**Hand-over: visit to the regional plant protection service**

They lend equipment to growers' cooperatives and buy by tender. They want a battery-powered spraying drone with four rotors, for plots too small, wet or steep for a tractor. The framework is for 300 machines a year.

- **Liquid:** 10 litres (10 kg), refilled in the field with the battery in place.
- **Mass:** 25 kg at take-off, the limit of their pilots' licence. The target without battery and liquid is 10 kg.
- **Thrust:** at least 1.6 times take-off weight.
- **Battery, already in stock:** 12 cells, 44.4 V, 16 Ah, 4.2 kg, 130 x 180 x 90 mm, QS10 plug. It is changed without tools.
- **Power:** 2,900 W in loaded hover. One charge must give 10 minutes and see a full tank sprayed out.
- **Propellers, already in stock:** 762 mm across, with a 4 mm pilot hole and four M3 screws on a 25 mm circle.
- **Spray:** their 110-015 flat-fan tips; a swath of 3 m or more from 2 m above the crop.
- **Transport:** one person packs it without tools into a crate 800 x 800 x 600 mm inside. Propellers and battery travel separately.
- **Ground:** stubble and field tracks. Nothing but the landing gear may come within 50 mm of the ground. It must survive 3 g landings and a 30 N knock on a nozzle.
- **Surroundings:** spray mist, liquid fertiliser, dust and strong sun. It is rinsed every evening, without a pressure washer.
- **Repair:** the tender scores repair at the depot with ordinary hand tools.

Price counts, but so do working life and spares: a middle-range product.

We have machining, sheet cutting, routing, printing, finishing and electronics assembly. Suppliers cast, forge, mould, extrude, bend, weld and sew for us. Fibre composites reach us only as stock shapes; we don't cut plates from them.

**Design reasoning**

**What 25 kg asks of four rotors**

Liquid and battery take 14.2 kg, which leaves 10.8 kg for the machine and its propellers. I size for 25.6 kg, because my estimate comes out heavy. Each rotor then carries 25.6 x 9.81 / 4 = 63 N in hover. I design the arms for 112 N at full thrust.

Hover power is 2,900 / 4 = 725 W per rotor. At an estimated 3,000 rpm that is at most 725 / 314 = 2.3 N m. Torque rises with thrust, so 112 N needs 2.3 x 112 / 63 = 4.1 N m. The bought stator and magnet ring are rated 2.6 N m steady and 4.8 N m peak. They drive the propeller directly, which avoids a gearbox.

**How far out the rotors stand**

Propellers with a 76 mm gap between their tips would need motors 593 mm from the centre. Their tips would then sweep over the body's corners, which reach 220 mm. I put the motors at 690 mm. That leaves 89 mm between tip and body and 214 mm between neighbouring tips.

**Packing it into 800 mm**

With rigid arms the motors alone span 1,080 mm. Plug-in arms would fit the crate, but every joint would break power leads and, at the rear, a hose. Arms that fold down would lay the nozzle rods flat under the tank, about 70 mm above the ground. So each arm swings 135 degrees about a vertical pivot and lies along one side of the body. The rods stay upright. The folded machine measures 684 x 684 x 539 mm.

Hinge friction alone holds a folded arm only to about 7 degrees of tilt, and a swinging arm can trap a hand. So four hook-and-loop straps, 25 x 700 mm, come with the machine. Each ties a folded arm to the next arm's stub before the machine is lifted, and stays on in the crate. With the machine on its side, an arm would pull its strap with about 4.3 N m / 131 mm = 33 N.

**Keeping the hinge shut**

Full thrust bends the hinge with 112 N x 338 mm = 38 N m. The butt faces are 44 mm square, so holding them shut takes 38 N m / 22 mm = 1.7 kN. A swing bolt with a cam lever pulls 1.9 kN, and the pivot adds its own reaction. Five nested disc springs under the nut set that pull. The cam goes 10 degrees past dead centre and rests in a hollow. I estimate 95 N at the lever's tip.

The arms are 38 x 35 mm carbon tube. At the outer root clamp the stress is 112 x 482 / 1,510 = 36 MPa; even three times that at a pin hole is modest for carbon. Hinge halves and motor housings are milled from 6061, slit, pinched on the tube and riveted.

**A body made of two plates**

Two 7075 plates, 47 mm apart, hold the arm roots in split clamps, with the power board between them. They weigh about 1 kg. Carbon plates 3 mm thick would save some 0.2 kg, but we don't cut them. Laser-cut sheet needs no tooling. Twelve posts tie the plates together, and the inner four keep the upper one from buckling.

A vacuum-formed canopy covers the electronics and lets the satellite receiver see the sky. Plain ABS ages in sunlight, so the sheet is ABS capped with ASA. Foam seals its skirt, a bonded liner shuts the lower plate's windows, and bungs close the arm roots. Notches that merely cleared the 38 mm stubs would leave gaps for the mist. These are 48 mm wide and come down over a foam ring on each stub, which they squeeze by about a quarter.

**Liquid in the middle, battery above it**

With the tank beside the battery, every 100 mm of offset would change the trim by 9.8 N m as the liquid runs out. So the tank sits under the centre and the battery slides in above it from the rear.

The tank holds about 7.7 litres above its knee (99,000 mm2 x 78 mm) and about 4.5 in the tapered bottom. It bulges between the legs to 406 mm, and a spout brings the filler out in front of the body. Rotational moulding in HDPE suits 300 a year, because its mould is cheap. Its drawback is uneven shrinkage, so the battery rails have 9 mm holes for M5 bolts and are set to the tray before tightening.

The tray runs in two grooved guides and locks with a sprung pin. There are 184 mm between the guides and 101 mm of height under the lowest bolt ends, for a pack of 130 x 90 mm and its straps.

**Spraying**

The two tips pass about 0.6 L/min each at 3 bar, which empties the tank in a little over 8 minutes. The bought diaphragm pump gives up to 5 L/min and 3.5 bar and has its own bypass. The nozzles hang under the rear arms, 1,046 mm apart when open, with their fans across the line of flight.

A 30 N knock on the nozzle's tip acts 283 mm below the motor housing's cover: 8.5 N m. A rubber mount would bend too far, so an aluminium plug is bonded 32 mm deep in each rod and screwed flat against the cover. The cover is 3.42 mm thick to keep the rod's sway above the rotor's 72 Hz. I estimate 82 Hz at the lowest.

**Legs for stubble**

Four 18 x 16 mm carbon legs splay 17 degrees to skids 500 mm apart. At 3 g each leg takes 25.6 x 9.81 x 3 / 4 = 188 N. If the ground gave no grip and the tank clamps no help, it would see 188 x 111 / 215 = 97 MPa where it enters its socket. Foam sleeves bear on the ground.

**Leads, hoses and protection**

The battery's plus lead passes a 175 A fuse, and each arm outlet has a 60 A fuse. All four motors at peak would draw an estimated 226 A, above the main fuse's rating, and a fuse blown in flight drops the machine. So each speed controller, spares included, is set to 40 A before delivery: 160 A in all, against 65 x 1.78^1.5 = 154 A at full thrust. The arm leads run inside the tubes and cross the hinge in a braided sleeve; a loose coil in the arm takes up the fold. The hoses run outside, where they can be replaced, held by cable ties.

**Assembly and repair**

Motors are built first, then complete arms. The arms go into the lower plate's clamps, are plugged in, and the upper plate closes over them. Tank, legs, skids, hoses and canopy follow. To change an arm, the depot takes off the canopy, unplugs the leads, draws them out and undoes the pivot; a rear arm also needs its hose freed.

**Check against the brief**

- **10 litres:** met, about 12 to the brim.
- **Refilling and battery change:** met; the filler's cap is about 130 mm ahead of the battery, and the tray needs no tools. The battery's straps aren't in the parts list yet and must be added.
- **10 kg empty:** missed; I estimate 11.4 kg. Motors, housings, hinges, plates and tank must lose 1.4 kg together; what each can give has to be worked out, at some cost in machining.
- **25 kg at take-off:** missed, at an estimated 25.6 kg before propellers. Filling less liquid would be a stopgap, but it breaks the 10 litres; the buyer must be asked, and the miss stays open. At 10 kg empty it would be 24.2 kg, leaving 0.8 kg for propellers.
- **Thrust of 1.6 times weight:** 4 x 112 / 251 = 1.78 by calculation, without the propellers' weight; to be tested with their propellers, with the speed controllers limited to 40 A and the battery nearly empty.
- **2,900 W in hover:** to be tested.
- **10 minutes:** 80% of 16 Ah at 65 A gives 11.8 minutes, and a full tank needs a little over 8; to be tested, since it rests on the hover power.
- **Battery and propeller fit:** met; the pack's 130 x 90 mm has 184 x 101 mm, and the motors have the 4 mm pin and four M3 holes on 25 mm.
- **3 m swath:** one fan alone opens to 5.7 m over 2 m; the useful width is to be tested.
- **Crate:** met, 684 x 684 x 539 mm in 800 x 800 x 600 mm. Packing by one person is to be tested.
- **50 mm ground clearance:** met, 61 mm under the tank's hose.
- **3 g landing:** to be tested, above all where the legs meet the plate.
- **30 N knock:** the tube sees 7.8 N m / 215 mm3 = 36 MPa; the cover and the bond are to be tested.
- **Mist, dust, rinsing and sun:** to be tested, above all where the canopy's notches close on the foam rings.
- **Liquid fertiliser:** not shown; the bare aluminium motor bases need a coating, and the carbon tubes insulation from their aluminium clamps.
- **Depot repair:** hand tools suffice for an arm, but reaching its plug between the plates is tight; to be tested.
- **Working life and spares:** open; bearing life and the fatigue of hinges and locks have to be calculated, and a spares list drawn up.
- **Price:** not costed; this has to be done for 300 a year.

Three weak spots remain. Until its strap is on, a folded arm can still swing and trap a hand; the hinge needs a catch for the folded position. Blade passing, at 80 to 144 Hz, can excite the nozzle rods, whose 82 Hz lies in that band; they need a brace or a damper. Full thrust must stay brief, because its 4.1 N m is above the motors' steady rating; the flight controller needs a time limit, based on how fast the motors heat up.

The model that follows doesn't have the lighter parts, the battery's straps, the catch, the rods' brace or damper, the motor bases' coating or the tubes' insulation yet; they must be worked out before its release.

design.py (build123d, millimetres) builds the pieces and their assembly, and ends with product, the parts list, where each made piece names the folder of its shop programs. Its other words: bodies: what moves as one, the first standing still; joins: how the copies of a body hold; joints: a tree, each at 0 in the pose drawn; stops: copies that meet at the end of a range; cables: drawn only; order: each copy with the way it comes from, and how far; show: about six seconds of the product at work; carries: the load of its use; yearly: how many are made in a year; spec: the ratings, loads, sizes and flows of such a product; drives: what moves each axis; tools: tool points with their payload; balances: it walks, flies, swims or balances. Part 1 of 4:

FILE: design.py
"""Four-rotor 10 litre crop sprayer, standing on its skids with the arms folded.

The filler neck points to -y. Propellers and flight battery are fitted in the field:
the machine ends at the motors' propeller seats and at the battery plug.
Four hook-and-loop straps, 25 x 700, come with it to hold the folded arms; they are neither drawn nor listed.
"""
import functools
import math

from build123d import *


# ---------------------------------------------------------------- arms
ARM_Z = 460  # tube axes above the floor
HINGE_R = 352  # centre to the hinge's butt faces
REACH = 338  # butt faces to the rotor axis
FOLD = 135
TUBE_D, TUBE_WALL = 38, 1.5  # stock roll-wrapped carbon tube
STUB_ROOT = 125  # centre to the stub's inner end
NOZZLE_ARMS = (2, 3)  # the two arms that hinge at the rear

# hinge halves: x along the arm from the butt face, the pivot toward +y, the lock toward -y
FLANGE_HALF, FLANGE_T, FLANGE_CORNER = 22, 12, 3
SLEEVE_R, SLEEVE_END, SLEEVE_BORE, TUBE_SEAT = 21.5, 52, 38.05, 10
CABLE_WAY, WAY_BUSH_BORE, WAY_BUSH_SUNK = 33, 27, 0.5  # a round-edged bush lines the way in each half
PIVOT_Y, PIVOT_BORE, KNUCKLE_R = 24, 6, 6
PIVOT_SHOULDER = 35  # ISO 7379; the knuckles stand 0.4 higher, so that the nut seats on the fork
BUSH_D, BUSH_L, BUSH_FLANGE = 8, 8, 1  # two flanged bushes in the arm's knuckle
WAVE_T, WAVE_GAP = 0.5, 0.7  # DIN 137 M6: it presses in a gap of 0.5 to 0.9, and sets the fold's friction
KNUCKLE_MID, KNUCKLE_END = 8, PIVOT_SHOULDER / 2 + 0.2  # heights from the tube's axis
RELIEF_Y, RELIEF_DEPTH = 15, 6.5
HEEL = 3  # behind each knuckle; it lies flat on the other flange's side at the end of the fold
HEEL_AT = KNUCKLE_R - (PIVOT_Y - FLANGE_HALF) / math.sin(math.radians(FOLD))
CORNER_R, GAP_R, WIDE_GAP_R = 3, 3.5, 5  # inside corners that the cutters leave
LUG_END, LUG_HALF, LUG_SLOT = 45, 11, 6.2
LOCK_X, LOCK_Y = -6, -36  # the swing bolt's pin
LOCK_PIN_D, LOCK_PIN_BORE = 5, 4.97
LOCK_SEAT, LOCK_SEAT_R, LOCK_LIP_R = 2, 18, 18.2  # the cam's hollow in the fork, and the lip about the pin that only the open cam clears
LOCK_PARKED = 116

# cam lever, shut: origin on the barrel, x along the swing bolt
CAM_R, CAM_THROW, CAM_PAST, LEVER_OPEN = 10.5, 2.5, 10, 100  # it shuts 10 degrees past dead centre, against the sleeve's ear
LEVER_W, LEVER_SLOT, LEVER_FORK, LEVER_GRIP_W, LEVER_NECK = 21, 13, 17.5, 10, 22
LEVER_T, LEVER_KNEE_X, LEVER_TIP = 7, 26, (43, -3)
BARREL_BORE, BARREL_D, BARREL_FLATS, BARREL_FLAT_L, BARREL_HOLE = 11, 10.95, 9.6, 12.7, 5.1
LOCK_DISCS, LOCK_DISC_T, LOCK_SPRING_H = 5, 0.6, 3.14  # nested and greased, 3.35 high when free
JAM_NUT_GAP = 0.1  # set with the lever shut, so that the discs press on the cam and not on this nut
EAR_HALF, EAR_REACH, EAR_BLEND, EAR_SCREW_Y, EAR_L = 6, 30, 6.5, 25.5, 18
HINGE_SCREWS = (38.5, 47.5)
HINGE_RIVET = 26
SLIT, SAW_D, SAW_Y, HINGE_SAW_X = 1, 40, 36, 33  # the slitting saw and where its centre stops
SPOT_FACE, RIVET_HOLE = 6.35, 3.3
TIES_AT, STUB_TIE_AT, HOSE_TIE_AT, LEAD_TIE_AT = (74, 196), 274, 349, 326  # along arm, stub and leg

# motor housing: origin where the rotor axis crosses the tube's axis
HOUSING_BACK, HOUSING_NOSE, HOUSING_SHOULDER, HOUSING_HALF = -64, 60, 46, 31
HOUSING_TOP, HOUSING_BOTTOM, HOUSING_WALL, HOUSING_DECK, HOUSING_CHAMFER = 26, -28, 2, 3, 4
POCKET_R = 7
COLLAR_L, COLLAR_SEAT = 44, 2
COLLAR_EAR, COLLAR_SCREWS, COLLAR_RIVET = 8, (4, 20), 22  # from the collar's mouth
COLLAR_SAW_X = HOUSING_BACK - SAW_D / 2 - 1
COVER_T = 3.42  # carries the nozzle rod, stiffly enough to keep its sway above the rotor's speed
HOUSING_EDGE = 1
COVER_SCREWS = [(x, s * 25.5) for x in (-58.5, 43) for s in (-1, 1)]
VENT_L, VENT_W, VENT_PITCH, VENT_ROWS, VENT_TOP, VENT_BANKS = 26, 2.4, 4.5, 7, 13, (-32, 16)
ESC = (76, 34, 14)  # speed controller
ESC_X = -16
ROD_X, ROD_END, ROD_BOLT = 50, 202, 10  # nozzle rod: along the housing, height of its lower end, cross bolt above that
PLUG_COLLAR_D, PLUG_COLLAR = 20, 21  # the rod's plug, between cover and tube
PLUG_SPIGOT, PLUG_HOLLOW = 32, 12  # its length in the tube, and the hole that lightens it
VALVE_TURN, INLET_TURN, INLET_R, ROD_TURN = 147, 56, 16, 146

# motor: origin on the housing's top face
MOTOR_D, MOTOR_PCD = 104, 32
BASE_D, BASE_T, FIN_H, FIN_ROOT, FINS, FIN_GAP = 100, 5, 2.5, 45, 30, 6.35
FOOT_D, HUB_D, HUB_TOP, HUB_LIP = 46, 39.95, 30, 21
BASE_WINDOW_R, BASE_WINDOW_W, BASE_WINDOWS = 36, 13, 6
BEARING_D, BEARING_BORE, BEARING_W, BEARING_SPAN = 24, 12, 6, 24  # 6901-2RS, with C3 play for the tight seat
# The propeller's unbalance turns with the shaft: the outer rings are tight, to 90 C, and the shaft slides in the inner ones.
SEAT_D, JOURNAL_D = BEARING_D - 0.02, BEARING_BORE - 0.01  # N7 and g5
PRELOAD_GAP = 0.9  # the wave washer on the upper inner ring, 1.9 high when free
STATOR_D, STATOR_Z, STATOR_H, STATOR_SLOTS, MAGNETS = 94, 10, 18, 36, 42
RING_Z, RING_TOP, RING_BORE = 6, 32, 100.4
LID_UNDER, LID_RIM, LID_TOP, LID_FLAT, LID_EDGE = 35.5, 38, 43.5, 32, 0.8
LID_SPIGOT, LID_HOOP_R, LID_BORE = 3.5, 48, 13
LID_VENTS, LID_VENT_H, LID_VENT_ARC, LID_VENT_SAW = 6, 2.5, 36, 16
LID_HUB_Z, LID_BOSS_D, LID_RECESS_D, LID_RECESS_Z = 34, 17, 74, 38.2
PROP_PCD, PROP_PIN_D, PROP_PIN_H = 25, 4, 9  # propeller hub: four M3 and a 4 mm pilot
SHAFT_HEAD_D, SHAFT_HEAD_H, SHAFT_END = 19, 1.5, -3
HEAD_SUNK = 0.1  # the head lies under the propeller's seat
SHAFT_SEAT_D = LID_BORE + 0.035  # only this step is pressed into the lid
SHAFT_HOLLOW, SHAFT_HOLLOW_TOP = 8, 34
CLIP_GROOVE_D, CLIP_GROOVE_W = 11.5, 1.1  # DIN 471 12 x 1

# ---------------------------------------------------------------- centre body
PLATE_GAP, PLATE_HALF, PLATE_CORNER = 47, 172, 130.5
FLOOR_T, ROOF_T, LINER_T, PLATE_T = 2.28, 1.9, 0.5, 3  # bottom plate, top plate, liner; rails and tray
FLOOR_Z = ARM_Z - PLATE_GAP / 2  # top of the bottom plate
ROOF_Z = ARM_Z + PLATE_GAP / 2  # underside of the top plate
CLAMP_AT, CLAMP_W, CLAMP_T, CLAMP_GAP, CLAMP_BOLT = (135, 208), 56, 8, 0.4, 24
POST_W, POST_R, POST_SIDE_Y, POST_END_X = 8, 167, (0, 90), 69  # the board slides out between the end posts
POST_INNER = (84, 44)  # these keep the top plate from buckling under the arms' thrust
BOARD_HALF, BOARD_CORNER, BOARD_T, BOARD_POST, BOARD_SCREWS = 62, 32, 2, 10, (18, 52)
BOARD_Z = FLOOR_Z + BOARD_POST
PLUS_TERMINAL, MINUS_TERMINAL = (-52, 12), (-52, -12)
TERMINAL_W, TERMINAL_H, TERMINAL_PINS, TERMINAL_PITCH, TERMINAL_HOLE = 13, 9, 5, 2.54, 1.5
LUG_T, LUG_REACH, MAIN_LEAD = 1.5, 24, 8.2  # ring terminal on 6 AWG silicone lead
BATTERY_PLUG, BATTERY_PLUG_SCREWS, BATTERY_PLUG_PITCH, BATTERY_PLUG_HOLE = (-146, -48), 25, 18, (16, 36)
FUSE_AT, FUSE_BOX, FUSE_EAR_T, FUSE_SCREWS, FUSE_STUDS = (-124, 12), (50, 20, 16), 3, 31, 15
GROMMET_AT, GROMMET_HOLE = (140, 56), 20  # beside the battery's way
CONTROLLER, POWER_MODULE, RECEIVER = (39, 58, 15), (34, 53, 14), (32, 52, 14)
GNSS_D, GNSS_H, GNSS_Y = 50, 15, -132  # under the canopy's plastic nose, away from the heavy leads
MODULE_X = 72

# ---------------------------------------------------------------- canopy: heights from its lower edge
CANOPY_Z = 434
CANOPY_HALF, CANOPY_CORNER, CANOPY_DRAFT, CANOPY_WALL, CANOPY_EDGE = 178, 133, 3, 1.5, 4
DECK_H = 70
WING_H, WING_FALL = 95, 2.5
WING_TIP, WING_ROOT, VALLEY_END, STEP_H, STEP_SLOPE = (160, -107), (42, -20), (0, 166), 93, 53
SHOULDER_H, SHOULDER_SLOPE = 79, 48
NOSE_H, NOSE_SIDE, NOSE_POINT, NOSE_SLOPE = 90, (90, -170), (0, -71), 47
NOTCH_W = 48
STUB_SEAL_AT, STUB_SEAL_L, STUB_SEAL_TIGHT = 213.4, 10, 1  # foam ring on each stub, from the plates' edges out through the notch
CANOPY_SCREW_H, CANOPY_PAD_T, CANOPY_PAD_D = 15, 5, 10
SEAL_W, SEAL_H = 6, 5  # foam inside the skirt, which the bottom plate's edge squeezes by a quarter

# ---------------------------------------------------------------- landing gear
SKID_X, SKID_L, LEG_Y, SPLAY = 250, 582, 141, 17
LEG_D, LEG_WALL, LEG_BORE = 18, 1, 18.1  # stock roll-wrapped carbon tube
LEAD_IN = 0.5
FOAM_D, FOAM_L = 38, 136
FOAM_WALL = (FOAM_D - LEG_D + 1) / 2  # 1 mm tight on the skid
SKID_Z = FOAM_D / 2
LEG_RUN = (FLOOR_Z - FLOOR_T - SKID_Z) / math.cos(math.radians(SPLAY))  # skid axis to the bottom plate
FITTING_R, FITTING_EAR, FITTING_REACH, FITTING_SCREW, FITTING_EAR_L = 12, 5, 20, 16, 9
TEE_HALF, TEE_SHOULDER, TEE_TOP, TEE_SEAT, TEE_SCREW, TEE_REACH = 13, 14, 36, 12, 19, 23
SOCKET_L, SOCKET_FLANGE, SOCKET_SEAT, SOCKET_BOLT, SOCKET_CORNER = 54, 11, 8, 28, 6
# A landing presses the outboard toe on the plate and pulls at three M4, which go in from below, clear of the leaning leg
SOCKET_SCREWS, SOCKET_TOE, SOCKET_GRIP, SOCKET_SPOT = ((-20, 0), (-2, 17), (-2, -17)), 14, 7, 8
CLINCH_HOLE = 5.4
SMALL_SAW_D, SMALL_SAW_X = 32, 24

# ---------------------------------------------------------------- tank
TANK_TOP, TANK_KNEE, TANK_FLOOR, TANK_WALL, TANK_EDGE, TANK_BLEND = 300, 218, 132, 2.8, 8, 20
TANK_PLAN = [(35, -180, 60), (106, -138, 60), (203, -40, 60), (203, 40, 60), (96, 156, 40)]  # half outline: x, y, corner radius
TANK_SOLE = [(18, -80, 30), (52, -60, 30), (84, -28, 30), (84, 16, 30), (42, 62, 26)]
TANK_FLARE, TANK_SUNK = 14, 2  # lobes and spout flare into an outline that lies just inside the belly
DISH, DISH_Y, DISH_DEPTH, DISH_SLOPE = (190, 120), 55, 6, 25
LOBE_X, LOBE_Y, LOBE_R, LOBE_ROOT = 126, 130, 16, 24
NECK_Y, SPOUT_R, SPOUT_FLARE, SPOUT_UNDER, SPOUT_RISE, SPOUT_RUN, SPOUT_ROOT = -240, 43, 6, 262, 13, 100, 115
NECK_D, NECK_HOLE, NECK_H, NECK_PITCH, NECK_RUN_OUT, NECK_SPIGOT = 68, 50, 20, 3, 5, 3
NECK_TOP = TANK_TOP + NECK_H
SUMP_Y, SUMP_D, SUMP_HOLE = 18, 34, 24
SUMP_Z = TANK_FLOOR - NECK_H
CAP_D, CAP_H, CAP_WALL, CAP_RIBS, CAP_VENT = 74, 21, 2.5, 18, 4
GASKET_D, GASKET_T, GASKET_SET = NECK_D + 0.4, 2, 1.4  # closed-cell foam, tight in the run-out; 2 N m squeeze it by 30%
RUN_OUT_STEP = 0.25  # keeps the grooving tool off the cap's floor
INSERT_HEAD = 1
INSERT_D, INSERT_DEEP, INSERT_FLANGE = 9, 12, 12  # blind, moulded in: the wall closes round them
RAIL_HOLE, PUMP_FOOT_HOLE = 9, 6  # wide holes under thick washers take up the tank's uneven shrinkage
HANGER_T, HANGER_LUG_R = 12, 8
HANGER_Z = TANK_TOP + INSERT_HEAD + HANGER_T / 2
HANGER_X = SKID_X - (HANGER_Z - SKID_Z) * math.tan(math.radians(SPLAY))
HANGER_SCREW, HANGER_REACH = 18, 22
PUMP_UP, PUMP_SCREWS, PUMP_AXIS, PUMP_HEAD_X, PUMP_FOOT = 0.6, (14, 30), 30, -34, 4
OUTLET_TURN = 56
SENSOR_AT, SENSOR_HOLE, SENSOR_HEAD, SENSOR_D, SEAL_FLANGE = (36, -14), 12, 10, 8, 2

# ---------------------------------------------------------------- battery tray
RAIL_Z = HANGER_Z + HANGER_T / 2
RAIL_IN, RAIL_OUT, RAIL_FRONT, RAIL_REAR = 88, 135, -138, 160
GUIDE_X, GUIDE_W, GUIDE_H, GUIDE_L, GUIDE_SCREWS = 92, 11, 10.5, 190, (-80, 0, 80)
GROOVE_Z, GROOVE_H, GROOVE_DEPTH = 4.5, PLATE_T + 0.6, 4
FLARE, FLARE_L = 1.8, 7  # the grooves' mouths
GUIDE_SCREW_X = (GUIDE_W + GROOVE_DEPTH) / 2
TRAY_T, TRAY_FRONT, TRAY_EAR_X, TRAY_EAR_L = PLATE_T, -56, 116, 26
TRAY_HALF = GUIDE_X + GROOVE_DEPTH - 0.4
TRAY_Z = RAIL_Z + PLATE_T + GROOVE_Z
# The battery is strapped on with its middle 20 behind the centre.
TRAY_SLOT, TRAY_SLOT_PITCH, TRAY_SLOT_COUNT = (26, 3.2), (9, 44), (17, 4)
TRAY_CROSS_SLOTS = (-48, 125)  # for a strap fore and aft
PLUNGER_AT, PLUNGER_TRAVEL, PLUNGER_HOLE, PLUNGER_BITE = (-106, 148), 4.5, 4.8, 2.4
RAMP, RAMP_LAND = 25, 0.4  # on the rail's end: it lifts the plunger as the tray goes home

M3_CLEAR, M4_CLEAR, M5_CLEAR, M6_CLEAR = 3.4, 4.5, 5.5, 6.6
BOLT_HOLE = 3.2  # close on an M3 that pins a tube
M3_BLIND = (8, 10)  # tapped and drilled depth
UP = (Align.CENTER, Align.CENTER, Align.MIN)
DOWN = (Align.CENTER, Align.CENTER, Align.MAX)
FLIP = Rot(180, 0, 0)


def sin(angle):
    return math.sin(math.radians(angle))


def cos(angle):
    return math.cos(math.radians(angle))


def tan(angle):
    return math.tan(math.radians(angle))


def octagon(half, corner):
    """A square with cut corners, anticlockwise from its +x side."""
    return [(half, corner), (corner, half), (-corner, half), (-half, corner), (-half, -corner), (-corner, -half), (corner, -half), (half, -corner)]


def rounded_polygon(points, radius):
    with BuildSketch() as outline:
        Polygon(*points, align=None)
        fillet(outline.vertices(), radius)
    return outline.sketch


def turned(profile):
    """A solid of revolution about z from (radius, z) corners."""
    with BuildPart() as solid:
        with BuildSketch(Plane.XZ):
            Polygon(*profile, align=None)
        revolve(axis=Axis.Z)
    return solid.part


def rim(part, radius, axis, at):
    """The circular edges of that radius at that place along an axis."""
    return part.edges().filter_by(GeomType.CIRCLE).filter_by(lambda e: abs(e.radius - radius) < 0.001).filter_by_position(axis, at - 0.01, at + 0.01)


# ================================================================ canopy
def facet(a, b, z, slope):
    """The plane through the level edge a-b at height z that falls away to its right by slope."""
    run = (Vector(b) - Vector(a)).normalized()
    return Plane((*a, z), z_dir=(run.Y * sin(slope), -run.X * sin(slope), cos(slope)))


def faceted(facets):
    """The canopy's drafted octagon, cut down by facets."""
    with BuildPart() as block:
        with BuildSketch():
            Polygon(*octagon(CANOPY_HALF, CANOPY_CORNER), align=None)
        extrude(amount=WING_H + 20, taper=CANOPY_DRAFT)
        for plane in facets:
            split(bisect_by=plane, keep=Keep.BOTTOM)
    return block.part


@functools.cache
def canopy_body():
    """The canopy as a solid: a deck, two swept wings and a triangular nose."""
    lean = SHOULDER_H * tan(CANOPY_DRAFT)
    belt = octagon(CANOPY_HALF - lean, CANOPY_CORNER - lean * tan(22.5))
    roof = facet((1, WING_TIP[1]), (0, WING_TIP[1]), WING_H, WING_FALL)
    shoulders = [facet(belt[k - 1], belt[k], SHOULDER_H, SHOULDER_SLOPE) for k in range(3)]
    root_h = STEP_H - (WING_ROOT[1] - WING_TIP[1]) * tan(WING_FALL)
    steps = [facet(WING_ROOT, WING_TIP, STEP_H, STEP_SLOPE), facet(VALLEY_END, WING_ROOT, root_h, STEP_SLOPE)]
    wing = faceted([roof, *shoulders, *steps, Plane.ZY])
    flanks = [facet(NOSE_SIDE, NOSE_POINT, NOSE_H, NOSE_SLOPE), facet(NOSE_POINT, (-NOSE_SIDE[0], NOSE_SIDE[1]), NOSE_H, NOSE_SLOPE)]
    deck, nose = faceted([Plane.XY.offset(DECK_H)]), faceted([Plane.XY.offset(NOSE_H), *flanks])
    with BuildPart() as body:
        add([deck, wing, nose])
        mirror(wing, about=Plane.YZ)
        fillet(body.edges().filter_by(lambda e: e.bounding_box().max.Z > 1), CANOPY_EDGE)
    return body.part


def canopy_screw_place(side, y):
    """On the outside of the side wall, z pointing out of it."""
    return Pos(side * (CANOPY_HALF - CANOPY_SCREW_H * tan(CANOPY_DRAFT)), y, CANOPY_SCREW_H) * Rot(0, side * (90 - CANOPY_DRAFT), 0)


def canopy_notch():
    """For a stub in its foam ring."""
    crown = ARM_Z - CANOPY_Z + NOTCH_W / 2
    with BuildSketch() as notch:
        with Locations((0, crown)):
            SlotOverall(crown + NOTCH_W / 2, NOTCH_W, rotation=90, align=(Align.MAX, Align.CENTER))
    return notch.sketch


@functools.cache
def make_canopy():
    body, notch = canopy_body(), canopy_notch()
    with BuildPart() as canopy:
        add(body)
        offset(amount=-CANOPY_WALL, openings=canopy.faces().sort_by(Axis.Z)[0])
        for turn in (45, 135):
            extrude(Plane.XZ.rotated((0, 0, turn)) * notch, amount=2 * CANOPY_HALF, both=True, mode=Mode.SUBTRACT)
        with Locations(*[canopy_screw_place(side, y) for side in (-1, 1) for y in POST_SIDE_Y]):
            Cylinder(M3_CLEAR / 2, 4 * CANOPY_WALL, mode=Mode.SUBTRACT)
    return canopy.part


@functools.cache
def make_canopy_pad():
    with BuildPart() as pad:
        Cylinder(CANOPY_PAD_D / 2, CANOPY_PAD_T, align=UP)
        Hole(3.6 / 2)
    return pad.part


@functools.cache
def make_stub_seal():
    """Foam on a stub, whose axis is x: the canopy's notch comes down over it and squeezes it."""
    r, skirt = NOTCH_W / 2 + STUB_SEAL_TIGHT, CANOPY_Z - ARM_Z
    with BuildSketch() as section:
        with BuildLine():
            ThreePointArc((r, 0), (0, r), (-r, 0))
            Polyline((-r, 0), (-r, skirt), (r, skirt), (r, 0))
        make_face()
        Circle((TUBE_D - 1) / 2, mode=Mode.SUBTRACT)  # 1 mm tight on the stub
    with BuildPart() as seal:
        extrude(Plane.YZ * section.sketch, amount=STUB_SEAL_L, dir=(1, 0, 0))
    return seal.part


@functools.cache
def make_canopy_seal():
    """Along the +x side, from notch to notch."""
    inside = rounded_polygon(octagon(CANOPY_HALF - CANOPY_WALL, CANOPY_CORNER - CANOPY_WALL * tan(22.5)), CANOPY_EDGE - CANOPY_WALL)
    with BuildPart() as seal:
        with BuildSketch():
            add(inside)
            offset(inside, amount=-SEAL_W, mode=Mode.SUBTRACT)
            with Locations((NOTCH_W / 2 / sin(45), 0)):
                Polygon((0, 0), (CANOPY_HALF, -CANOPY_HALF), (CANOPY_HALF, CANOPY_HALF), align=None, mode=Mode.INTERSECT)
        extrude(amount=SEAL_H)
    return seal.part


# ================================================================ centre body
DIAGONALS = [Rot(0, 0, 225 + 90 * k) for k in range(4)]
CORNERS = ((-1, -1), (1, -1), (1, 1), (-1, 1))
ROOT_BOLTS = [(d * Pos(r, s * CLAMP_BOLT)).position for d in DIAGONALS for r in CLAMP_AT for s in (-1, 1)]
ROOT_PINS = [(d * Pos(r, 0)).position for d in DIAGONALS for r in CLAMP_AT]  # they pass the arm's bending from tube to plates
POSTS = [Pos(s * POST_R, y) * Rot(0, 0, 90 - 90 * s) for s in (-1, 1) for y in POST_SIDE_Y]
POSTS += [Pos(x, s * POST_R) * Rot(0, 0, 90 * s) for s in (-1, 1) for x in (-POST_END_X, POST_END_X)]
POSTS += [Pos(sx * POST_INNER[0], sy * POST_INNER[1]) for sx, sy in CORNERS]
SOCKET_X = SKID_X - LEG_RUN * sin(SPLAY)
SOCKET_HOLES = [(sx * (SOCKET_X + x), sy * LEG_Y + y) for sx, sy in CORNERS for x, y in SOCKET_SCREWS]
BOARD_HOLES = [(sx * BOARD_SCREWS[0], sy * BOARD_SCREWS[1]) for sx, sy in CORNERS]
BATTERY_PLUG_HOLES = [(BATTERY_PLUG[0], BATTERY_PLUG[1] + s * BATTERY_PLUG_SCREWS) for s in (-1, 1)]
FUSE_HOLES = [(FUSE_AT[0] + s * FUSE_SCREWS, FUSE_AT[1]) for s in (-1, 1)]


def centre_plate(thick, windows, holes=()):
    """What both plates share: the outline and the holes for root clamps and posts."""
    outline = rounded_polygon(octagon(PLATE_HALF, PLATE_CORNER), 6)
    with BuildPart() as plate:
        with BuildSketch():
            add(outline)
            add(windows, mode=Mode.SUBTRACT)
        extrude(amount=thick)
        with Locations(*ROOT_BOLTS, *ROOT_PINS, *[p.position for p in POSTS], *holes):
            Hole(M3_CLEAR / 2)
    return plate.part


@functools.cache
def make_top_plate():
    front = rounded_polygon([(-24, -44), (-58, -100), (58, -100), (24, -44)], 10)
    rear = rounded_polygon([(24, 44), (64, 110), (64, 150), (-64, 150), (-64, 110), (-24, 44)], 10)
    side = rounded_polygon([(102, -46), (152, -84), (152, 84), (102, 46)], 10)
    return centre_plate(ROOF_T, [front, rear, side, Rot(0, 0, 180) * side])


def floor_windows():
    """They lighten the bottom plate; the liner shuts them."""
    end = rounded_polygon([(28, 66), (60, 112), (60, 150), (-60, 150), (-60, 112), (-28, 66)], 10)
    middle = rounded_polygon([(-46, -34), (46, -34), (46, 34), (-46, 34)], 10)
    side = rounded_polygon([(72, -28), (104, -28), (150, -64), (150, 28), (72, 28)], 10)
    return [end, Rot(0, 0, 180) * end, middle, side]


@functools.cache
def make_bottom_plate():
    with BuildSketch() as ports:
        with Locations(GROMMET_AT):
            Circle(GROMMET_HOLE / 2)
        with Locations(BATTERY_PLUG):
            RectangleRounded(*BATTERY_PLUG_HOLE, 2)
        with Locations(*SOCKET_HOLES):
            Circle(CLINCH_HOLE / 2)
    return centre_plate(FLOOR_T, [*floor_windows(), ports.sketch], BOARD_HOLES + BATTERY_PLUG_HOLES + FUSE_HOLES)


@functools.cache
def make_floor_liner():
    """Bonded on the bottom plate: it keeps the spray out, and insulates the plate from the board."""
    outline = rounded_polygon([(66, -157), (66, -35), (102, -35), (146, -72), (157, -72), (157, 35), (66, 35), (66, 157), (-66, 157), (-66, -157)], 4)
    with BuildPart() as liner:
        extrude(outline, amount=LINER_T, dir=(0, 0, 1))
        with Locations(*BOARD_HOLES):
            Hole(7 / 2)
    return liner.part


@functools.cache
def make_root_clamp():
    """Half a clamp: the tube's axis is x, the plate lies on top."""
    with BuildPart() as clamp:
        with BuildSketch(Plane.YZ):
            with Locations((0, CLAMP_GAP / 2)):
                Rectangle(CLAMP_W, (PLATE_GAP - CLAMP_GAP) / 2, align=(Align.CENTER, Align.MIN))
            Circle(TUBE_D / 2, mode=Mode.SUBTRACT)
        extrude(amount=CLAMP_T / 2, both=True)
        with Locations((0, -CLAMP_BOLT), (0, CLAMP_BOLT)):
            Hole(M3_CLEAR / 2)
        Hole(3 / 2)  # M3 for the tube's pin
    return clamp.part


POST_THREAD, POST_DRILL = 7, 8.5
POST_CROSS = Pos(-POST_R, 0, CANOPY_Z - FLOOR_Z) * canopy_screw_place(1, 0)


@functools.cache
def make_post():
    with BuildPart() as post:
        Box(POST_W, POST_W, PLATE_GAP, align=UP)
        with Locations(Pos(0, 0, PLATE_GAP), Rot(180, 0, 0)):
            add(tapped(3, POST_THREAD, POST_DRILL), mode=Mode.SUBTRACT)
        with Locations(POST_CROSS):
            Cylinder(3 / 2, 4 * POST_W, mode=Mode.SUBTRACT)  # M3, square to the canopy's wall
    return post.part


TAP_DRILL = {3: 2.5, 4: 3.3, 5: 4.2, 6: 5}


def tapped(d, thread, drilled):
    """A blind tapped hole from z = 0 down, with the drill's point."""
    core = TAP_DRILL[d] / 2
    with BuildPart(mode=Mode.PRIVATE) as hole:
        with BuildSketch(Plane.XZ):
            Polygon((0, 1), (0, -drilled - core / tan(59)), (core, -drilled), (core, -thread), (d / 2, -thread), (d / 2, 1), align=None)
        revolve(axis=Axis.Z)
    return hole.part


BOARD_DIAGONAL = (BOARD_HALF + BOARD_CORNER) * cos(45)
XT90_BACK, XT90_PITCH, XT90_HOLE, XT30_BACK, XT30_PITCH = 8, 10.9, 4.2, 8.05, 5  # pins behind the board's edge, apart, and their holes
MINUS_SIDE = 1  # of every outlet, seen along its x: the minus pin, the cut corners and the black lead lie toward +y
SMALL_TURNS = (0, -90)  # outlets for pump and power module


@functools.cache
def make_power_board():
    outline = rounded_polygon(octagon(BOARD_HALF, BOARD_CORNER), 3)
    with BuildPart() as board:
        extrude(outline, amount=BOARD_T)
        with Locations(*BOARD_HOLES):
            Hole(3.2 / 2)
        with Locations(PLUS_TERMINAL, MINUS_TERMINAL):
            with GridLocations(TERMINAL_PITCH, TERMINAL_PITCH, TERMINAL_PINS, TERMINAL_PINS):
                Hole(TERMINAL_HOLE / 2)
        with Locations(*[d * Pos(BOARD_DIAGONAL - XT90_BACK, s * XT90_PITCH / 2) for d in DIAGONALS for s in (-1, 1)]):
            Hole(XT90_HOLE / 2)
        with Locations(*[Rot(0, 0, turn) * Pos(BOARD_HALF - XT30_BACK, s * XT30_PITCH / 2) for turn in SMALL_TURNS for s in (-1, 1)]):
            Hole(1.9 / 2)  # XT30PW pins
    return board.part


# ================================================================ arms
def tube(d, wall, length, holes=(), lead_in=0):
    """A tube along z, with (height, diameter, side) holes in its +x or -x wall."""
    with BuildPart() as piece:
        with BuildSketch():
            Circle(d / 2)
            Circle(d / 2 - wall, mode=Mode.SUBTRACT)
        extrude(amount=length)
        if lead_in:
            chamfer(piece.edges().filter_by(GeomType.CIRCLE).group_by(SortBy.RADIUS)[-1], lead_in)
        for z, size, side in holes:
            with Locations(Pos(0, 0, z) * Rot(0, 90 * side, 0)):
                Cylinder(size / 2, d, align=UP, mode=Mode.SUBTRACT)
    return piece.part


STUB_L = HINGE_R - TUBE_SEAT - STUB_ROOT
STUB_HOLES = [(HINGE_R - HINGE_RIVET - STUB_ROOT, RIVET_HOLE, 1), *[(r - STUB_ROOT, BOLT_HOLE, side) for side in (1, -1) for r in CLAMP_AT]]
COLLAR_MOUTH = HOUSING_BACK - COLLAR_L
ARM_L = REACH + HOUSING_BACK - COLLAR_SEAT - TUBE_SEAT
ARM_HOLES = [(x - TUBE_SEAT, RIVET_HOLE, 1) for x in (HINGE_RIVET, REACH + COLLAR_MOUTH + COLLAR_RIVET)]


@functools.cache
def make_stub_tube():
    return tube(TUBE_D, TUBE_WALL, STUB_L, STUB_HOLES, LEAD_IN)


@functools.cache
def make_arm_tube():
    return tube(TUBE_D, TUBE_WALL, ARM_L, ARM_HOLES, LEAD_IN)


def sleeve_section(radius, half, reach, blend):
    """A round sleeve with a pinch ear toward -x."""
    with BuildSketch() as section:
        Circle(radius)
        Rectangle(reach, 2 * half, align=(Align.MAX, Align.CENTER))
        fillet(section.vertices().filter_by(lambda v: abs(abs(v.Y) - half) < 0.001 and v.X > 1 - reach), blend)
    return section.sketch


def pinch_hole(half):
    """M3 through an ear along z: spot-faced, clear above the slit and tapped below it."""
    return turned([(0, -3 * half), (1.5, -3 * half), (1.5, 0), (M3_CLEAR / 2, 0), (M3_CLEAR / 2, half), (SPOT_FACE / 2, half), (SPOT_FACE / 2, 3 * half), (0, 3 * half)])


def flange_outline(knuckles, slot_end):
    """Seen along the arm: the square flange, the roots of its knuckles and the forked lock lug."""
    with BuildSketch() as outline:
        RectangleRounded(2 * FLANGE_HALF, 2 * FLANGE_HALF, FLANGE_CORNER)
        Rectangle(LUG_END, 2 * LUG_HALF, align=(Align.MAX, Align.CENTER))
        fillet(outline.vertices().filter_by(lambda v: v.X < 0 and abs(abs(v.Y) - LUG_HALF) < 0.001), CORNER_R - 0.1)
        with Locations((-LUG_END, 0)):
            SlotOverall(2 * (LUG_END - slot_end), LUG_SLOT, mode=Mode.SUBTRACT)
        for low, high in knuckles:
            with Locations((RELIEF_Y, (low + high) / 2)):
                Rectangle(PIVOT_Y + KNUCKLE_R + HEEL - RELIEF_Y, high - low + 2 * CORNER_R, align=(Align.MIN, Align.CENTER))
            with Locations(*[(FLANGE_HALF + 9, z) for z in (low - CORNER_R, high + CORNER_R)]):
                SlotOverall(20, 2 * CORNER_R, mode=Mode.SUBTRACT)  # undercut, so that the other heel meets a flat
    return outline.sketch


def ear_gap(start, stop, radius):
    """What is cut out of a sleeve's ear between two places along x."""
    with BuildSketch() as gap:
        with Locations(((start + stop) / 2, -FLANGE_HALF)):
            RectangleRounded(abs(stop - start), 20, radius, align=(Align.CENTER, Align.MAX))
    return gap.sketch


def nut_gap(side):
    """Room for the lock's cam between lug and ear."""
    return ear_gap(side * FLANGE_T, side * (SLEEVE_END - EAR_L), GAP_R)


def knuckle_reliefs(knuckles):
    """Room for the other half's knuckles."""
    limits = [-34, *[z for knuckle in knuckles for z in knuckle], 34]
    with BuildSketch(Plane.YZ) as reliefs:
        for low, high in zip(limits[::2], limits[1::2]):
            with Locations((RELIEF_Y, (low + high) / 2)):
                RectangleRounded(22, high - low, CORNER_R, align=(Align.MIN, Align.CENTER))
    return reliefs.sketch


def hinge_half(side, knuckles, slot_end, pivot_bore):
    """side: 1 for the half on the arm, -1 for the half on the stub. knuckles: (low, high) along z."""
    flange = flange_outline(knuckles, slot_end)
    sleeve = sleeve_section(SLEEVE_R, EAR_HALF, EAR_REACH, EAR_BLEND)
    pinch, gap, reliefs = pinch_hole(EAR_HALF), nut_gap(side), knuckle_reliefs(knuckles)
    along = Rot(0, 90 * side, 0)
    with BuildPart() as half:
        extrude(Plane.YZ * flange, amount=side * FLANGE_T, dir=(1, 0, 0))
        extrude(Plane.YZ.offset(side * FLANGE_T) * sleeve, amount=side * (SLEEVE_END - FLANGE_T), dir=(1, 0, 0))
        extrude(gap, amount=FLANGE_HALF, both=True, mode=Mode.SUBTRACT)
        extrude(reliefs, amount=side * RELIEF_DEPTH, dir=(1, 0, 0), mode=Mode.SUBTRACT)
        with BuildSketch():  # the heels' stop faces
            with Locations((0, PIVOT_Y + KNUCKLE_R)):
                Polygon(*[(0, 0), (side * HEEL_AT, 0), (side * (HEEL_AT + HEEL), HEEL), (0, HEEL)][::side], align=None)
        extrude(amount=FLANGE_HALF, both=True, mode=Mode.SUBTRACT)
        for low, high in knuckles:
            with Locations((0, PIVOT_Y, low)):
                Cylinder(KNUCKLE_R, high - low, align=UP)
        with Locations((0, PIVOT_Y)):
            Hole(pivot_bore / 2)
        with Locations(along):
            Cylinder(CABLE_WAY / 2, 2 * SLEEVE_END, mode=Mode.SUBTRACT)
        with Locations(along * Pos(0, 0, TUBE_SEAT)):
            Cylinder(SLEEVE_BORE / 2, SLEEVE_END, align=UP, mode=Mode.SUBTRACT)
        chamfer(rim(half.part, SLEEVE_BORE / 2, Axis.X, side * SLEEVE_END), 0.5)
        with BuildSketch():
            SlotCenterPoint((side * SLEEVE_END, -SAW_Y), (side * HINGE_SAW_X, -SAW_Y), SAW_D)
        extrude(amount=SLIT / 2, both=True, mode=Mode.SUBTRACT)
        with Locations(*[(side * x, -EAR_SCREW_Y) for x in HINGE_SCREWS]):
            add(pinch, mode=Mode.SUBTRACT)
        with Locations((side * HINGE_RIVET, 0)):
            Cylinder(RIVET_HOLE / 2, 2 * SLEEVE_R, align=UP, mode=Mode.SUBTRACT)
    return half.part


FORK_LOW, FORK_HIGH = -KNUCKLE_MID - BUSH_FLANGE, KNUCKLE_MID + BUSH_FLANGE + WAVE_GAP
STUB_KNUCKLES = ((-KNUCKLE_END, FORK_LOW), (FORK_HIGH, KNUCKLE_END))
ARM_KNUCKLES = ((-KNUCKLE_MID, KNUCKLE_MID),)


@functools.cache
def make_stub_hinge():
    blank = hinge_half(-1, STUB_KNUCKLES, -LOCK_Y - 9, PIVOT_BORE)
    with BuildPart() as half:
        add(blank)
        with Locations((LOCK_X, LOCK_Y)):
            Hole(LOCK_PIN_BORE / 2)
    return half.part


def lock_seat():
    """What is cut from the back of the arm's fork: the cam's hollow, and all that lies beyond its lip."""
    with BuildSketch() as beyond:
        with Locations((LOCK_X, LOCK_Y)):
            Rectangle(2 * FLANGE_T - LOCK_X, 12, align=(Align.MIN, Align.MAX))
            Circle(LOCK_LIP_R, mode=Mode.SUBTRACT)
    with BuildSketch() as seat:
        with Locations((FLANGE_T - LOCK_SEAT + LOCK_SEAT_R, LOCK_Y)):
            Circle(LOCK_SEAT_R)
        add(beyond.sketch)
        with Locations((FLANGE_T, LOCK_Y - 2)):
            Rectangle(20, 28, mode=Mode.INTERSECT)
    return seat.sketch


@functools.cache
def make_arm_hinge():
    blank, seat = hinge_half(1, ARM_KNUCKLES, -LOCK_Y - 5 / 2, BUSH_D), lock_seat()
    with BuildPart() as half:
        add(blank)
        extrude(seat, amount=LUG_HALF + 1, both=True, mode=Mode.SUBTRACT)
    return half.part


CAM_AT = (-CAM_THROW * cos(CAM_PAST), -CAM_THROW * sin(CAM_PAST))
BARREL_AT = FLANGE_T - LOCK_SEAT + CAM_R - CAM_AT[0] - LOCK_X  # from the swing bolt's pin
LEVER_KNEE = (LEVER_KNEE_X, -EAR_REACH - LOCK_Y - LEVER_T / 2)  # it lies on the ear


def lever_outline():
    with BuildSketch() as outline:
        with Locations(CAM_AT):
            Circle(CAM_R)
        for start, end in (((0, -LEVER_T / 2), LEVER_KNEE), (LEVER_KNEE, LEVER_TIP)):
            SlotCenterPoint((Vector(start) + Vector(end)) / 2, end, LEVER_T)
        offset(amount=GAP_R)
        offset(amount=-GAP_R)
    return outline.sketch


@functools.cache
def make_lock_lever():
    """Two eccentric cheeks, which straddle the swing bolt, and the handle."""
    outline = lever_outline()
    with BuildPart() as lever:
        extrude(outline, amount=LEVER_W / 2, both=True)
        Hole(BARREL_BORE / 2)
        with Locations((LEVER_FORK, 0)):
            Box(2 * LEVER_FORK, 4 * CAM_R, LEVER_SLOT, align=(Align.MAX, Align.CENTER, Align.CENTER), mode=Mode.SUBTRACT)
        with Locations(*[(LEVER_NECK, 0, s * (LEVER_GRIP_W + LEVER_W) / 2) for s in (-1, 1)]):
            Box(LEVER_TIP[0], 4 * CAM_R, LEVER_W, align=(Align.MIN, Align.CENTER, Align.CENTER), mode=Mode.SUBTRACT)
    return lever.part


@functools.cache
def make_lock_barrel():
    """The lever's pivot: the swing bolt passes along x, between a nut and the disc springs."""
    with BuildPart() as barrel:
        Cylinder(BARREL_D / 2, LEVER_W)
        chamfer(barrel.edges().filter_by(GeomType.CIRCLE), LEAD_IN)
        with Locations(*[(s * BARREL_FLATS, 0) for s in (-1, 1)]):
            Box(BARREL_FLATS, BARREL_D, BARREL_FLAT_L, mode=Mode.SUBTRACT)
        with Locations(Rot(0, 90, 0)):
            Cylinder(BARREL_HOLE / 2, 2 * BARREL_D, mode=Mode.SUBTRACT)
    return barrel.part


def housing_outline():
    with BuildSketch() as outline:
        with BuildLine():
            Polyline((HOUSING_SHOULDER, HOUSING_HALF), (HOUSING_BACK, HOUSING_HALF), (HOUSING_BACK, -HOUSING_HALF), (HOUSING_SHOULDER, -HOUSING_HALF))
            ThreePointArc((HOUSING_SHOULDER, -HOUSING_HALF), (HOUSING_NOSE, 0), (HOUSING_SHOULDER, HOUSING_HALF))
        make_face()
        chamfer(outline.vertices().group_by(Axis.X)[0], HOUSING_CHAMFER)
    return outline.sketch


MOTOR_SCREWS = [(MOTOR_PCD / 2 * cos(a), MOTOR_PCD / 2 * sin(a)) for a in (45, 135, 225, 315)]

COLLAR_EARS_X = [COLLAR_MOUTH + x for x in COLLAR_SCREWS]


def collar_gaps():
    """The collar has two separate ears."""
    first, second = COLLAR_EARS_X
    return ear_gap(first + COLLAR_EAR / 2, second - COLLAR_EAR / 2, GAP_R), ear_gap(second + COLLAR_EAR / 2, HOUSING_BACK, WIDE_GAP_R)


@functools.cache
def make_motor_housing():
    outline = housing_outline()
    with BuildSketch() as pocket:
        x0, x1, y = HOUSING_BACK + HOUSING_WALL, HOUSING_NOSE - HOUSING_WALL, HOUSING_HALF - HOUSING_WALL
        half = [(x1, 0), (x1 - 4, 14), (x1 - 26, y), (x0 + 12, y), (x0, y - 12)]  # the corners stay solid for the cover's screws
        Polygon(*half, *[(x, -y) for x, y in half[:0:-1]], align=None)
        fillet(pocket.vertices(), POCKET_R)
    end = rounded_polygon([(19, -7), (38, -21), (50, -11), (50, 11), (38, 21), (19, 7)], 4)
    side = rounded_polygon([(5, 15), (24, 26), (-24, 26), (-5, 15)], 3)
    sleeve, pinch = sleeve_section(SLEEVE_R, EAR_HALF, EAR_REACH, EAR_BLEND), pinch_hole(EAR_HALF)
    gaps = collar_gaps()
    with BuildPart() as housing:
        extrude(Plane.XY.offset(HOUSING_BOTTOM) * outline, amount=HOUSING_TOP - HOUSING_BOTTOM, dir=(0, 0, 1))
        chamfer(housing.faces().sort_by(Axis.Z)[-1].edges(), HOUSING_EDGE)
        extrude(Plane.YZ.offset(COLLAR_MOUTH) * sleeve, amount=COLLAR_L, dir=(1, 0, 0))
        for gap in gaps:
            extrude(gap, amount=SLEEVE_R, both=True, mode=Mode.SUBTRACT)
        extrude(Plane.XY.offset(HOUSING_BOTTOM) * pocket.sketch, amount=HOUSING_TOP - HOUSING_DECK - HOUSING_BOTTOM, dir=(0, 0, 1), mode=Mode.SUBTRACT)
        with BuildSketch(Plane.XY.offset(HOUSING_TOP)):  # windows, shaft opening and motor screws
            for turn in (0, 180):
                add([end, side], rotation=turn)
            Circle(HUB_LIP / 2)
            with Locations(*MOTOR_SCREWS):
                Circle(M4_CLEAR / 2)
        extrude(amount=-HOUSING_DECK, mode=Mode.SUBTRACT)
        with Locations(Pos(COLLAR_MOUTH, 0, 0) * Rot(0, 90, 0)):
            Cylinder(SLEEVE_BORE / 2, COLLAR_L - COLLAR_SEAT, align=UP, mode=Mode.SUBTRACT)
            Cylinder(CABLE_WAY / 2, COLLAR_L + 6, align=UP, mode=Mode.SUBTRACT)
        chamfer(rim(housing.part, SLEEVE_BORE / 2, Axis.X, COLLAR_MOUTH), 0.5)
        with BuildSketch():
            SlotCenterPoint((COLLAR_MOUTH, -SAW_Y), (COLLAR_SAW_X, -SAW_Y), SAW_D)
        extrude(amount=SLIT / 2, both=True, mode=Mode.SUBTRACT)
        with Locations(*[(x, -EAR_SCREW_Y) for x in COLLAR_EARS_X]):
            add(pinch, mode=Mode.SUBTRACT)
        with Locations((COLLAR_MOUTH + COLLAR_RIVET, 0)):
            Cylinder(RIVET_HOLE / 2, 2 * SLEEVE_R, align=UP, mode=Mode.SUBTRACT)
        with BuildSketch(Plane.XZ):
            with Locations(*[(x, VENT_TOP - row * VENT_PITCH) for x in VENT_BANKS for row in range(VENT_ROWS)]):
                SlotOverall(VENT_L, VENT_W)
        extrude(amount=HOUSING_HALF, both=True, mode=Mode.SUBTRACT)
        with Locations(*[Pos(x, y, HOUSING_BOTTOM) * Rot(180, 0, 0) for x, y in COVER_SCREWS]):
            add(tapped(3, *M3_BLIND), mode=Mode.SUBTRACT)
    return housing.part


DRAIN_SLOTS = [(x, s * 23) for x in VENT_BANKS for s in (-1, 1)]


@functools.cache
def make_housing_cover():
    outline = housing_outline()
    with BuildPart() as cover:
        with BuildSketch():
            add(outline)
            with Locations(*DRAIN_SLOTS):
                SlotOverall(VENT_L, 4, mode=Mode.SUBTRACT)
        extrude(amount=COVER_T, dir=(0, 0, 1))
        with Locations(*COVER_SCREWS):
            Hole(M3_CLEAR / 2)
        with Locations((ROD_X, 0)):
            Hole(M6_CLEAR / 2)
    return cover.part


ROD_TOP = ARM_Z + HOUSING_BOTTOM - COVER_T - PLUG_COLLAR
PLUG_D = LEG_D - 2 * LEG_WALL - 0.1
PLUG_L = PLUG_COLLAR + PLUG_SPIGOT
PLUG_HOLLOW_TIP = PLUG_HOLLOW / 2 / tan(59) - PLUG_COLLAR


@functools.cache
def make_rod_plug():
    """The spigot is bonded into the nozzle rod with epoxy; a screw from inside the housing, at 6 N m, draws the collar flat against the cover."""
    hollow = turned([(0, -PLUG_L), (PLUG_HOLLOW / 2, -PLUG_L), (PLUG_HOLLOW / 2, -PLUG_COLLAR), (0, PLUG_HOLLOW_TIP)])
    with BuildPart() as plug:
        Cylinder(PLUG_COLLAR_D / 2, PLUG_COLLAR, align=DOWN)
        Cylinder(PLUG_D / 2, PLUG_L, align=DOWN)
        chamfer(plug.faces().sort_by(Axis.Z)[0].edges(), LEAD_IN)
        add(hollow, mode=Mode.SUBTRACT)
        Hole(6 / 2)  # M6
    return plug.part


@functools.cache
def make_nozzle_rod():
    return tube(LEG_D, LEG_WALL, ROD_TOP - ROD_END, [(ROD_BOLT, BOLT_HOLE, side) for side in (-1, 1)])


# ================================================================ motor
BASE_PROFILE = [(SEAT_D / 2 + 0.3, 0), (BASE_D / 2, 0), (BASE_D / 2, BASE_T), (FOOT_D / 2, BASE_T), (FOOT_D / 2, STATOR_Z), (HUB_D / 2, STATOR_Z),
                (HUB_D / 2, HUB_TOP - 0.5), (HUB_D / 2 - 0.5, HUB_TOP), (SEAT_D / 2 + 0.3, HUB_TOP), (SEAT_D / 2, HUB_TOP - 0.3), (SEAT_D / 2, BEARING_SPAN),
                (HUB_LIP / 2, BEARING_SPAN), (HUB_LIP / 2, BEARING_W), (SEAT_D / 2, BEARING_W), (SEAT_D / 2, 0.3)]  # each bearing goes in from its own end, to a shoulder
BASE_THREAD, BASE_DRILL = 10, 13


@functools.cache
def make_motor_base():
    blank = turned(BASE_PROFILE)
    with BuildPart() as base:
        add(blank)
        with BuildSketch():  # the underside is relieved between the foot and a rim of cooling fins
            Circle(FIN_ROOT)
            with PolarLocations(BASE_D / 2, FINS):
                Rectangle(16, FIN_GAP)
            Circle(FOOT_D / 2, mode=Mode.SUBTRACT)
        extrude(amount=FIN_H, mode=Mode.SUBTRACT)
        with BuildSketch():
            with PolarLocations(BASE_WINDOW_R, BASE_WINDOWS):
                SlotOverall(26, BASE_WINDOW_W, rotation=90)
        extrude(amount=BASE_T, mode=Mode.SUBTRACT)
        with Locations(*[Pos(x, y) * Rot(180, 0, 0) for x, y in MOTOR_SCREWS]):
            add(tapped(4, BASE_THREAD, BASE_DRILL), mode=Mode.SUBTRACT)
    return base.part


SPIGOT_D = RING_BORE + 0.09  # pressed into the magnet ring all round, with retaining compound; warmth tightens it
LID_FOOT, LID_BOSS_Z = RING_TOP - LID_SPIGOT, BEARING_SPAN + BEARING_W + PRELOAD_GAP
HEAD_TOP = LID_TOP - HEAD_SUNK
HEAD_Z = HEAD_TOP - SHAFT_HEAD_H
LID_PROFILE = [(LID_BORE / 2, LID_FOOT), (SPIGOT_D / 2 - 0.3, LID_FOOT), (SPIGOT_D / 2, LID_FOOT + 0.5), (SPIGOT_D / 2, RING_TOP), (MOTOR_D / 2, RING_TOP),
               (MOTOR_D / 2, LID_RIM - LID_EDGE), (MOTOR_D / 2 - LID_EDGE, LID_RIM), (LID_FLAT / 2, LID_TOP), (SHAFT_HEAD_D / 2 + 0.2, LID_TOP),
               (SHAFT_HEAD_D / 2 + 0.2, HEAD_Z), (LID_BORE / 2 + 0.4, HEAD_Z), (LID_BORE / 2, HEAD_Z - 0.4)]
PROP_SCREWS = [(PROP_PCD / 2 * cos(a), PROP_PCD / 2 * sin(a)) for a in (0, 90, 180, 270)]
VENT_PATH_R = LID_HOOP_R - 1 + LID_VENT_SAW / 2

@functools.cache
def make_motor_lid():
    """The finished bell is balanced with putty in the lid's recess."""
    blank = turned(LID_PROFILE)
    with BuildPart() as lid:
        add(blank)
        for top, outer, inner in ((LID_UNDER, 2 * LID_HOOP_R, LID_FLAT), (LID_RECESS_Z, LID_RECESS_D, LID_FLAT), (LID_HUB_Z, LID_FLAT, LID_BOSS_D)):
            with BuildSketch(Plane.XY.offset(top)):
                Circle(outer / 2)
                Circle(inner / 2, mode=Mode.SUBTRACT)
            extrude(amount=-top, mode=Mode.SUBTRACT)
        with Locations((0, 0, LID_BOSS_Z)):  # the boss bears on the wave washer
            Cylinder(LID_FLAT / 2, 5, align=DOWN, mode=Mode.SUBTRACT)
        with BuildSketch(Plane.XY.offset(LID_UNDER)):  # vents under the rim
            for n in range(LID_VENTS):
                SlotArc(Edge.make_circle(VENT_PATH_R, start_angle=-LID_VENT_ARC / 2, end_angle=LID_VENT_ARC / 2), LID_VENT_SAW, rotation=(n + 0.5) * 360 / LID_VENTS)
        extrude(amount=-LID_VENT_H, mode=Mode.SUBTRACT)
        with Locations(*PROP_SCREWS):
            Hole(3 / 2)  # M3
    return lid.part


SHAFT_TOP, SHAFT_STEP, SHAFT_LEAD = LID_TOP + PROP_PIN_H, LID_BOSS_Z + 0.3, 1.5


@functools.cache
def make_motor_shaft():
    r, seat, pin, hollow = JOURNAL_D / 2, SHAFT_SEAT_D / 2, PROP_PIN_D / 2, SHAFT_HOLLOW / 2
    return turned([(0, SHAFT_HOLLOW_TOP + hollow / tan(59)), (hollow, SHAFT_HOLLOW_TOP), (hollow, SHAFT_END),
                   (r - 0.5, SHAFT_END), (r, SHAFT_END + 0.5), (r, -CLIP_GROOVE_W), (CLIP_GROOVE_D / 2, -CLIP_GROOVE_W), (CLIP_GROOVE_D / 2, 0), (r, 0),
                   (r, SHAFT_STEP), (seat, SHAFT_STEP + SHAFT_LEAD), (seat, HEAD_Z), (SHAFT_HEAD_D / 2, HEAD_Z), (SHAFT_HEAD_D / 2, HEAD_TOP),
                   (pin, HEAD_TOP), (pin, SHAFT_TOP - 0.5), (pin - 0.5, SHAFT_TOP), (0, SHAFT_TOP)])


# ================================================================ landing gear
LEG_L = LEG_RUN - TEE_SEAT - SOCKET_SEAT
LEG_HOLE = LEG_RUN - TEE_SEAT - SOCKET_BOLT


@functools.cache
def make_leg():
    blank = tube(LEG_D, LEG_WALL, LEG_L, lead_in=LEAD_IN)
    with BuildPart() as leg:
        add(blank)
        with Locations(Pos(0, 0, LEG_HOLE) * Rot(90, 0, 0)):
            Cylinder(BOLT_HOLE / 2, 2 * LEG_D, mode=Mode.SUBTRACT)
    return leg.part


@functools.cache
def make_skid():
    return tube(LEG_D, LEG_WALL, SKID_L, lead_in=LEAD_IN)


@functools.cache
def make_skid_sleeve():
    return tube(FOAM_D, FOAM_WALL, FOAM_L)


def ear_relief(length):
    """What is cut away under a leg collar's ear."""
    with BuildSketch(Plane.XZ) as relief:
        with Locations((FITTING_R + 0.5, -FITTING_EAR_L)):
            RectangleRounded(16, length - FITTING_EAR_L, GAP_R, align=(Align.MIN, Align.MAX))
    return relief.sketch


def collar_section(blend):
    return Rot(0, 0, 180) * sleeve_section(FITTING_R, FITTING_EAR, FITTING_REACH, blend)


def collar_saw_end(length):
    return SMALL_SAW_D / 2 + 1 - length


def leg_collar(length, blend, relief):
    """A pinch collar for a leg, from its mouth at z = 0 down, with the ear toward +x."""
    section, pinch = collar_section(blend), pinch_hole(FITTING_EAR)
    with BuildPart() as collar:
        extrude(section, amount=length, dir=(0, 0, -1))
        extrude(relief, amount=FITTING_R, both=True, mode=Mode.SUBTRACT)
        with BuildSketch(Plane.XZ):
            SlotCenterPoint((SMALL_SAW_X, 10), (SMALL_SAW_X, collar_saw_end(length)), SMALL_SAW_D)
        extrude(amount=SLIT / 2, both=True, mode=Mode.SUBTRACT)
        with Locations(Pos(FITTING_SCREW, 0, -FITTING_EAR_L / 2) * Rot(90, 0, 0)):
            add(pinch, mode=Mode.SUBTRACT)
    return collar.part


def leg_bore(depth):
    """From the mouth at z = 0 down, with its lead-in."""
    r = LEG_BORE / 2
    return turned([(0, -depth), (r, -depth), (r, -0.5), (r + 0.5, 0), (0, 0)])


TEE_BLEND, SOCKET_BLEND = 3.5, 5


def tee_section():
    """Round the skid, with a flat shoulder for the collar and an ear toward -x."""
    with BuildSketch(Plane.XZ) as section:
        Rectangle(2 * FITTING_R + 1, TEE_SHOULDER, align=(Align.CENTER, Align.MIN))
        Circle(FITTING_R + 0.5)
        Rectangle(TEE_REACH, 2 * FITTING_EAR, align=(Align.MAX, Align.CENTER))
        fillet(section.vertices().filter_by(lambda v: abs(abs(v.Y) - FITTING_EAR) < 0.001 and v.X > -FITTING_REACH), TEE_BLEND)
    return section.sketch


@functools.cache
def make_skid_tee():
    """The skid runs along y, the leg along z."""
    collar, bore = leg_collar(TEE_TOP - TEE_SHOULDER, TEE_BLEND, ear_relief(TEE_TOP)), leg_bore(TEE_TOP - TEE_SEAT)
    section, pinch = tee_section(), pinch_hole(FITTING_EAR)
    with BuildPart() as tee:
        extrude(section, amount=TEE_HALF, both=True)
        with Locations((0, 0, TEE_TOP)):
            add(collar)
            add(bore, mode=Mode.SUBTRACT)
        with Locations(Rot(90, 0, 0)):
            Cylinder(LEG_BORE / 2, 4 * TEE_HALF, mode=Mode.SUBTRACT)
        for side in (-1, 1):
            chamfer(rim(tee.part, LEG_BORE / 2, Axis.Y, side * TEE_HALF), LEAD_IN)
        Box(2 * FITTING_REACH, 4 * TEE_HALF, SLIT, align=(Align.MAX, Align.CENTER, Align.CENTER), mode=Mode.SUBTRACT)
        with Locations((-TEE_SCREW, 0)):
            add(pinch, mode=Mode.SUBTRACT)
    return tee.part


SOCKET_FACE = Rot(0, SPLAY, 0)  # the plate's underside, seen from the leg
SOCKET_COLLAR = SOCKET_L - SOCKET_FLANGE


def socket_flange():
    heel, left, right = [(x * cos(SPLAY) - 1.5 * SOCKET_GRIP * sin(SPLAY), y) for x, y in SOCKET_SCREWS]
    with BuildSketch() as flange:
        Polygon((heel[0] - 2.5, 0), right, (SOCKET_TOE, -4), (SOCKET_TOE, 4), left, align=None)
        offset(amount=SOCKET_CORNER)
    return flange.sketch


@functools.cache
def make_leg_socket():
    """The leg runs down z; the flange's top is cut at the splay."""
    collar, bore = leg_collar(SOCKET_COLLAR, SOCKET_BLEND, ear_relief(SOCKET_COLLAR)), leg_bore(SOCKET_L - SOCKET_SEAT)
    flange = socket_flange()
    with BuildPart() as socket:
        extrude(Plane.XY.offset(-SOCKET_FLANGE) * flange, amount=SOCKET_L, dir=(0, 0, 1))
        split(bisect_by=Plane(SOCKET_FACE), keep=Keep.BOTTOM)
        with Locations(Pos(0, 0, -SOCKET_L) * Rot(180, 0, 0)):
            add(collar)
            add(bore, mode=Mode.SUBTRACT)
        with Locations(Pos(0, 0, -SOCKET_BOLT) * Rot(90, 0, 0)):
            Cylinder(BOLT_HOLE / 2, 4 * FITTING_R, mode=Mode.SUBTRACT)
        with Locations(*[SOCKET_FACE * Pos(x, y) for x, y in SOCKET_SCREWS]):
            Cylinder(M4_CLEAR / 2, 2 * SOCKET_GRIP, mode=Mode.SUBTRACT)
        with Locations(*[SOCKET_FACE * Pos(x, y, -SOCKET_GRIP) for x, y in SOCKET_SCREWS]):
            Cylinder(SOCKET_SPOT / 2, SOCKET_L, align=DOWN, mode=Mode.SUBTRACT)
    return socket.part


HANGER_BOLT = (LOBE_X - HANGER_X, LOBE_Y - LEG_Y)
HANGER_MOUTH, HANGER_LEAD_IN = HANGER_T / 2 * tan(SPLAY), 0.8  # the leaning bore's mouths, off the middle, and their countersinks


def hanger_outline():
    with BuildSketch() as outline:
        SlotCenterToCenter(HANGER_T * tan(SPLAY), 2 * FITTING_R + 1)
        SlotCenterPoint((HANGER_BOLT[0] / 2, HANGER_BOLT[1] / 2), HANGER_BOLT, 2 * HANGER_LUG_R)
        Rectangle(HANGER_REACH, 2 * FITTING_EAR, align=(Align.MIN, Align.CENTER))
        offset(amount=TEE_BLEND)
        offset(amount=-TEE_BLEND)
    return outline.sketch
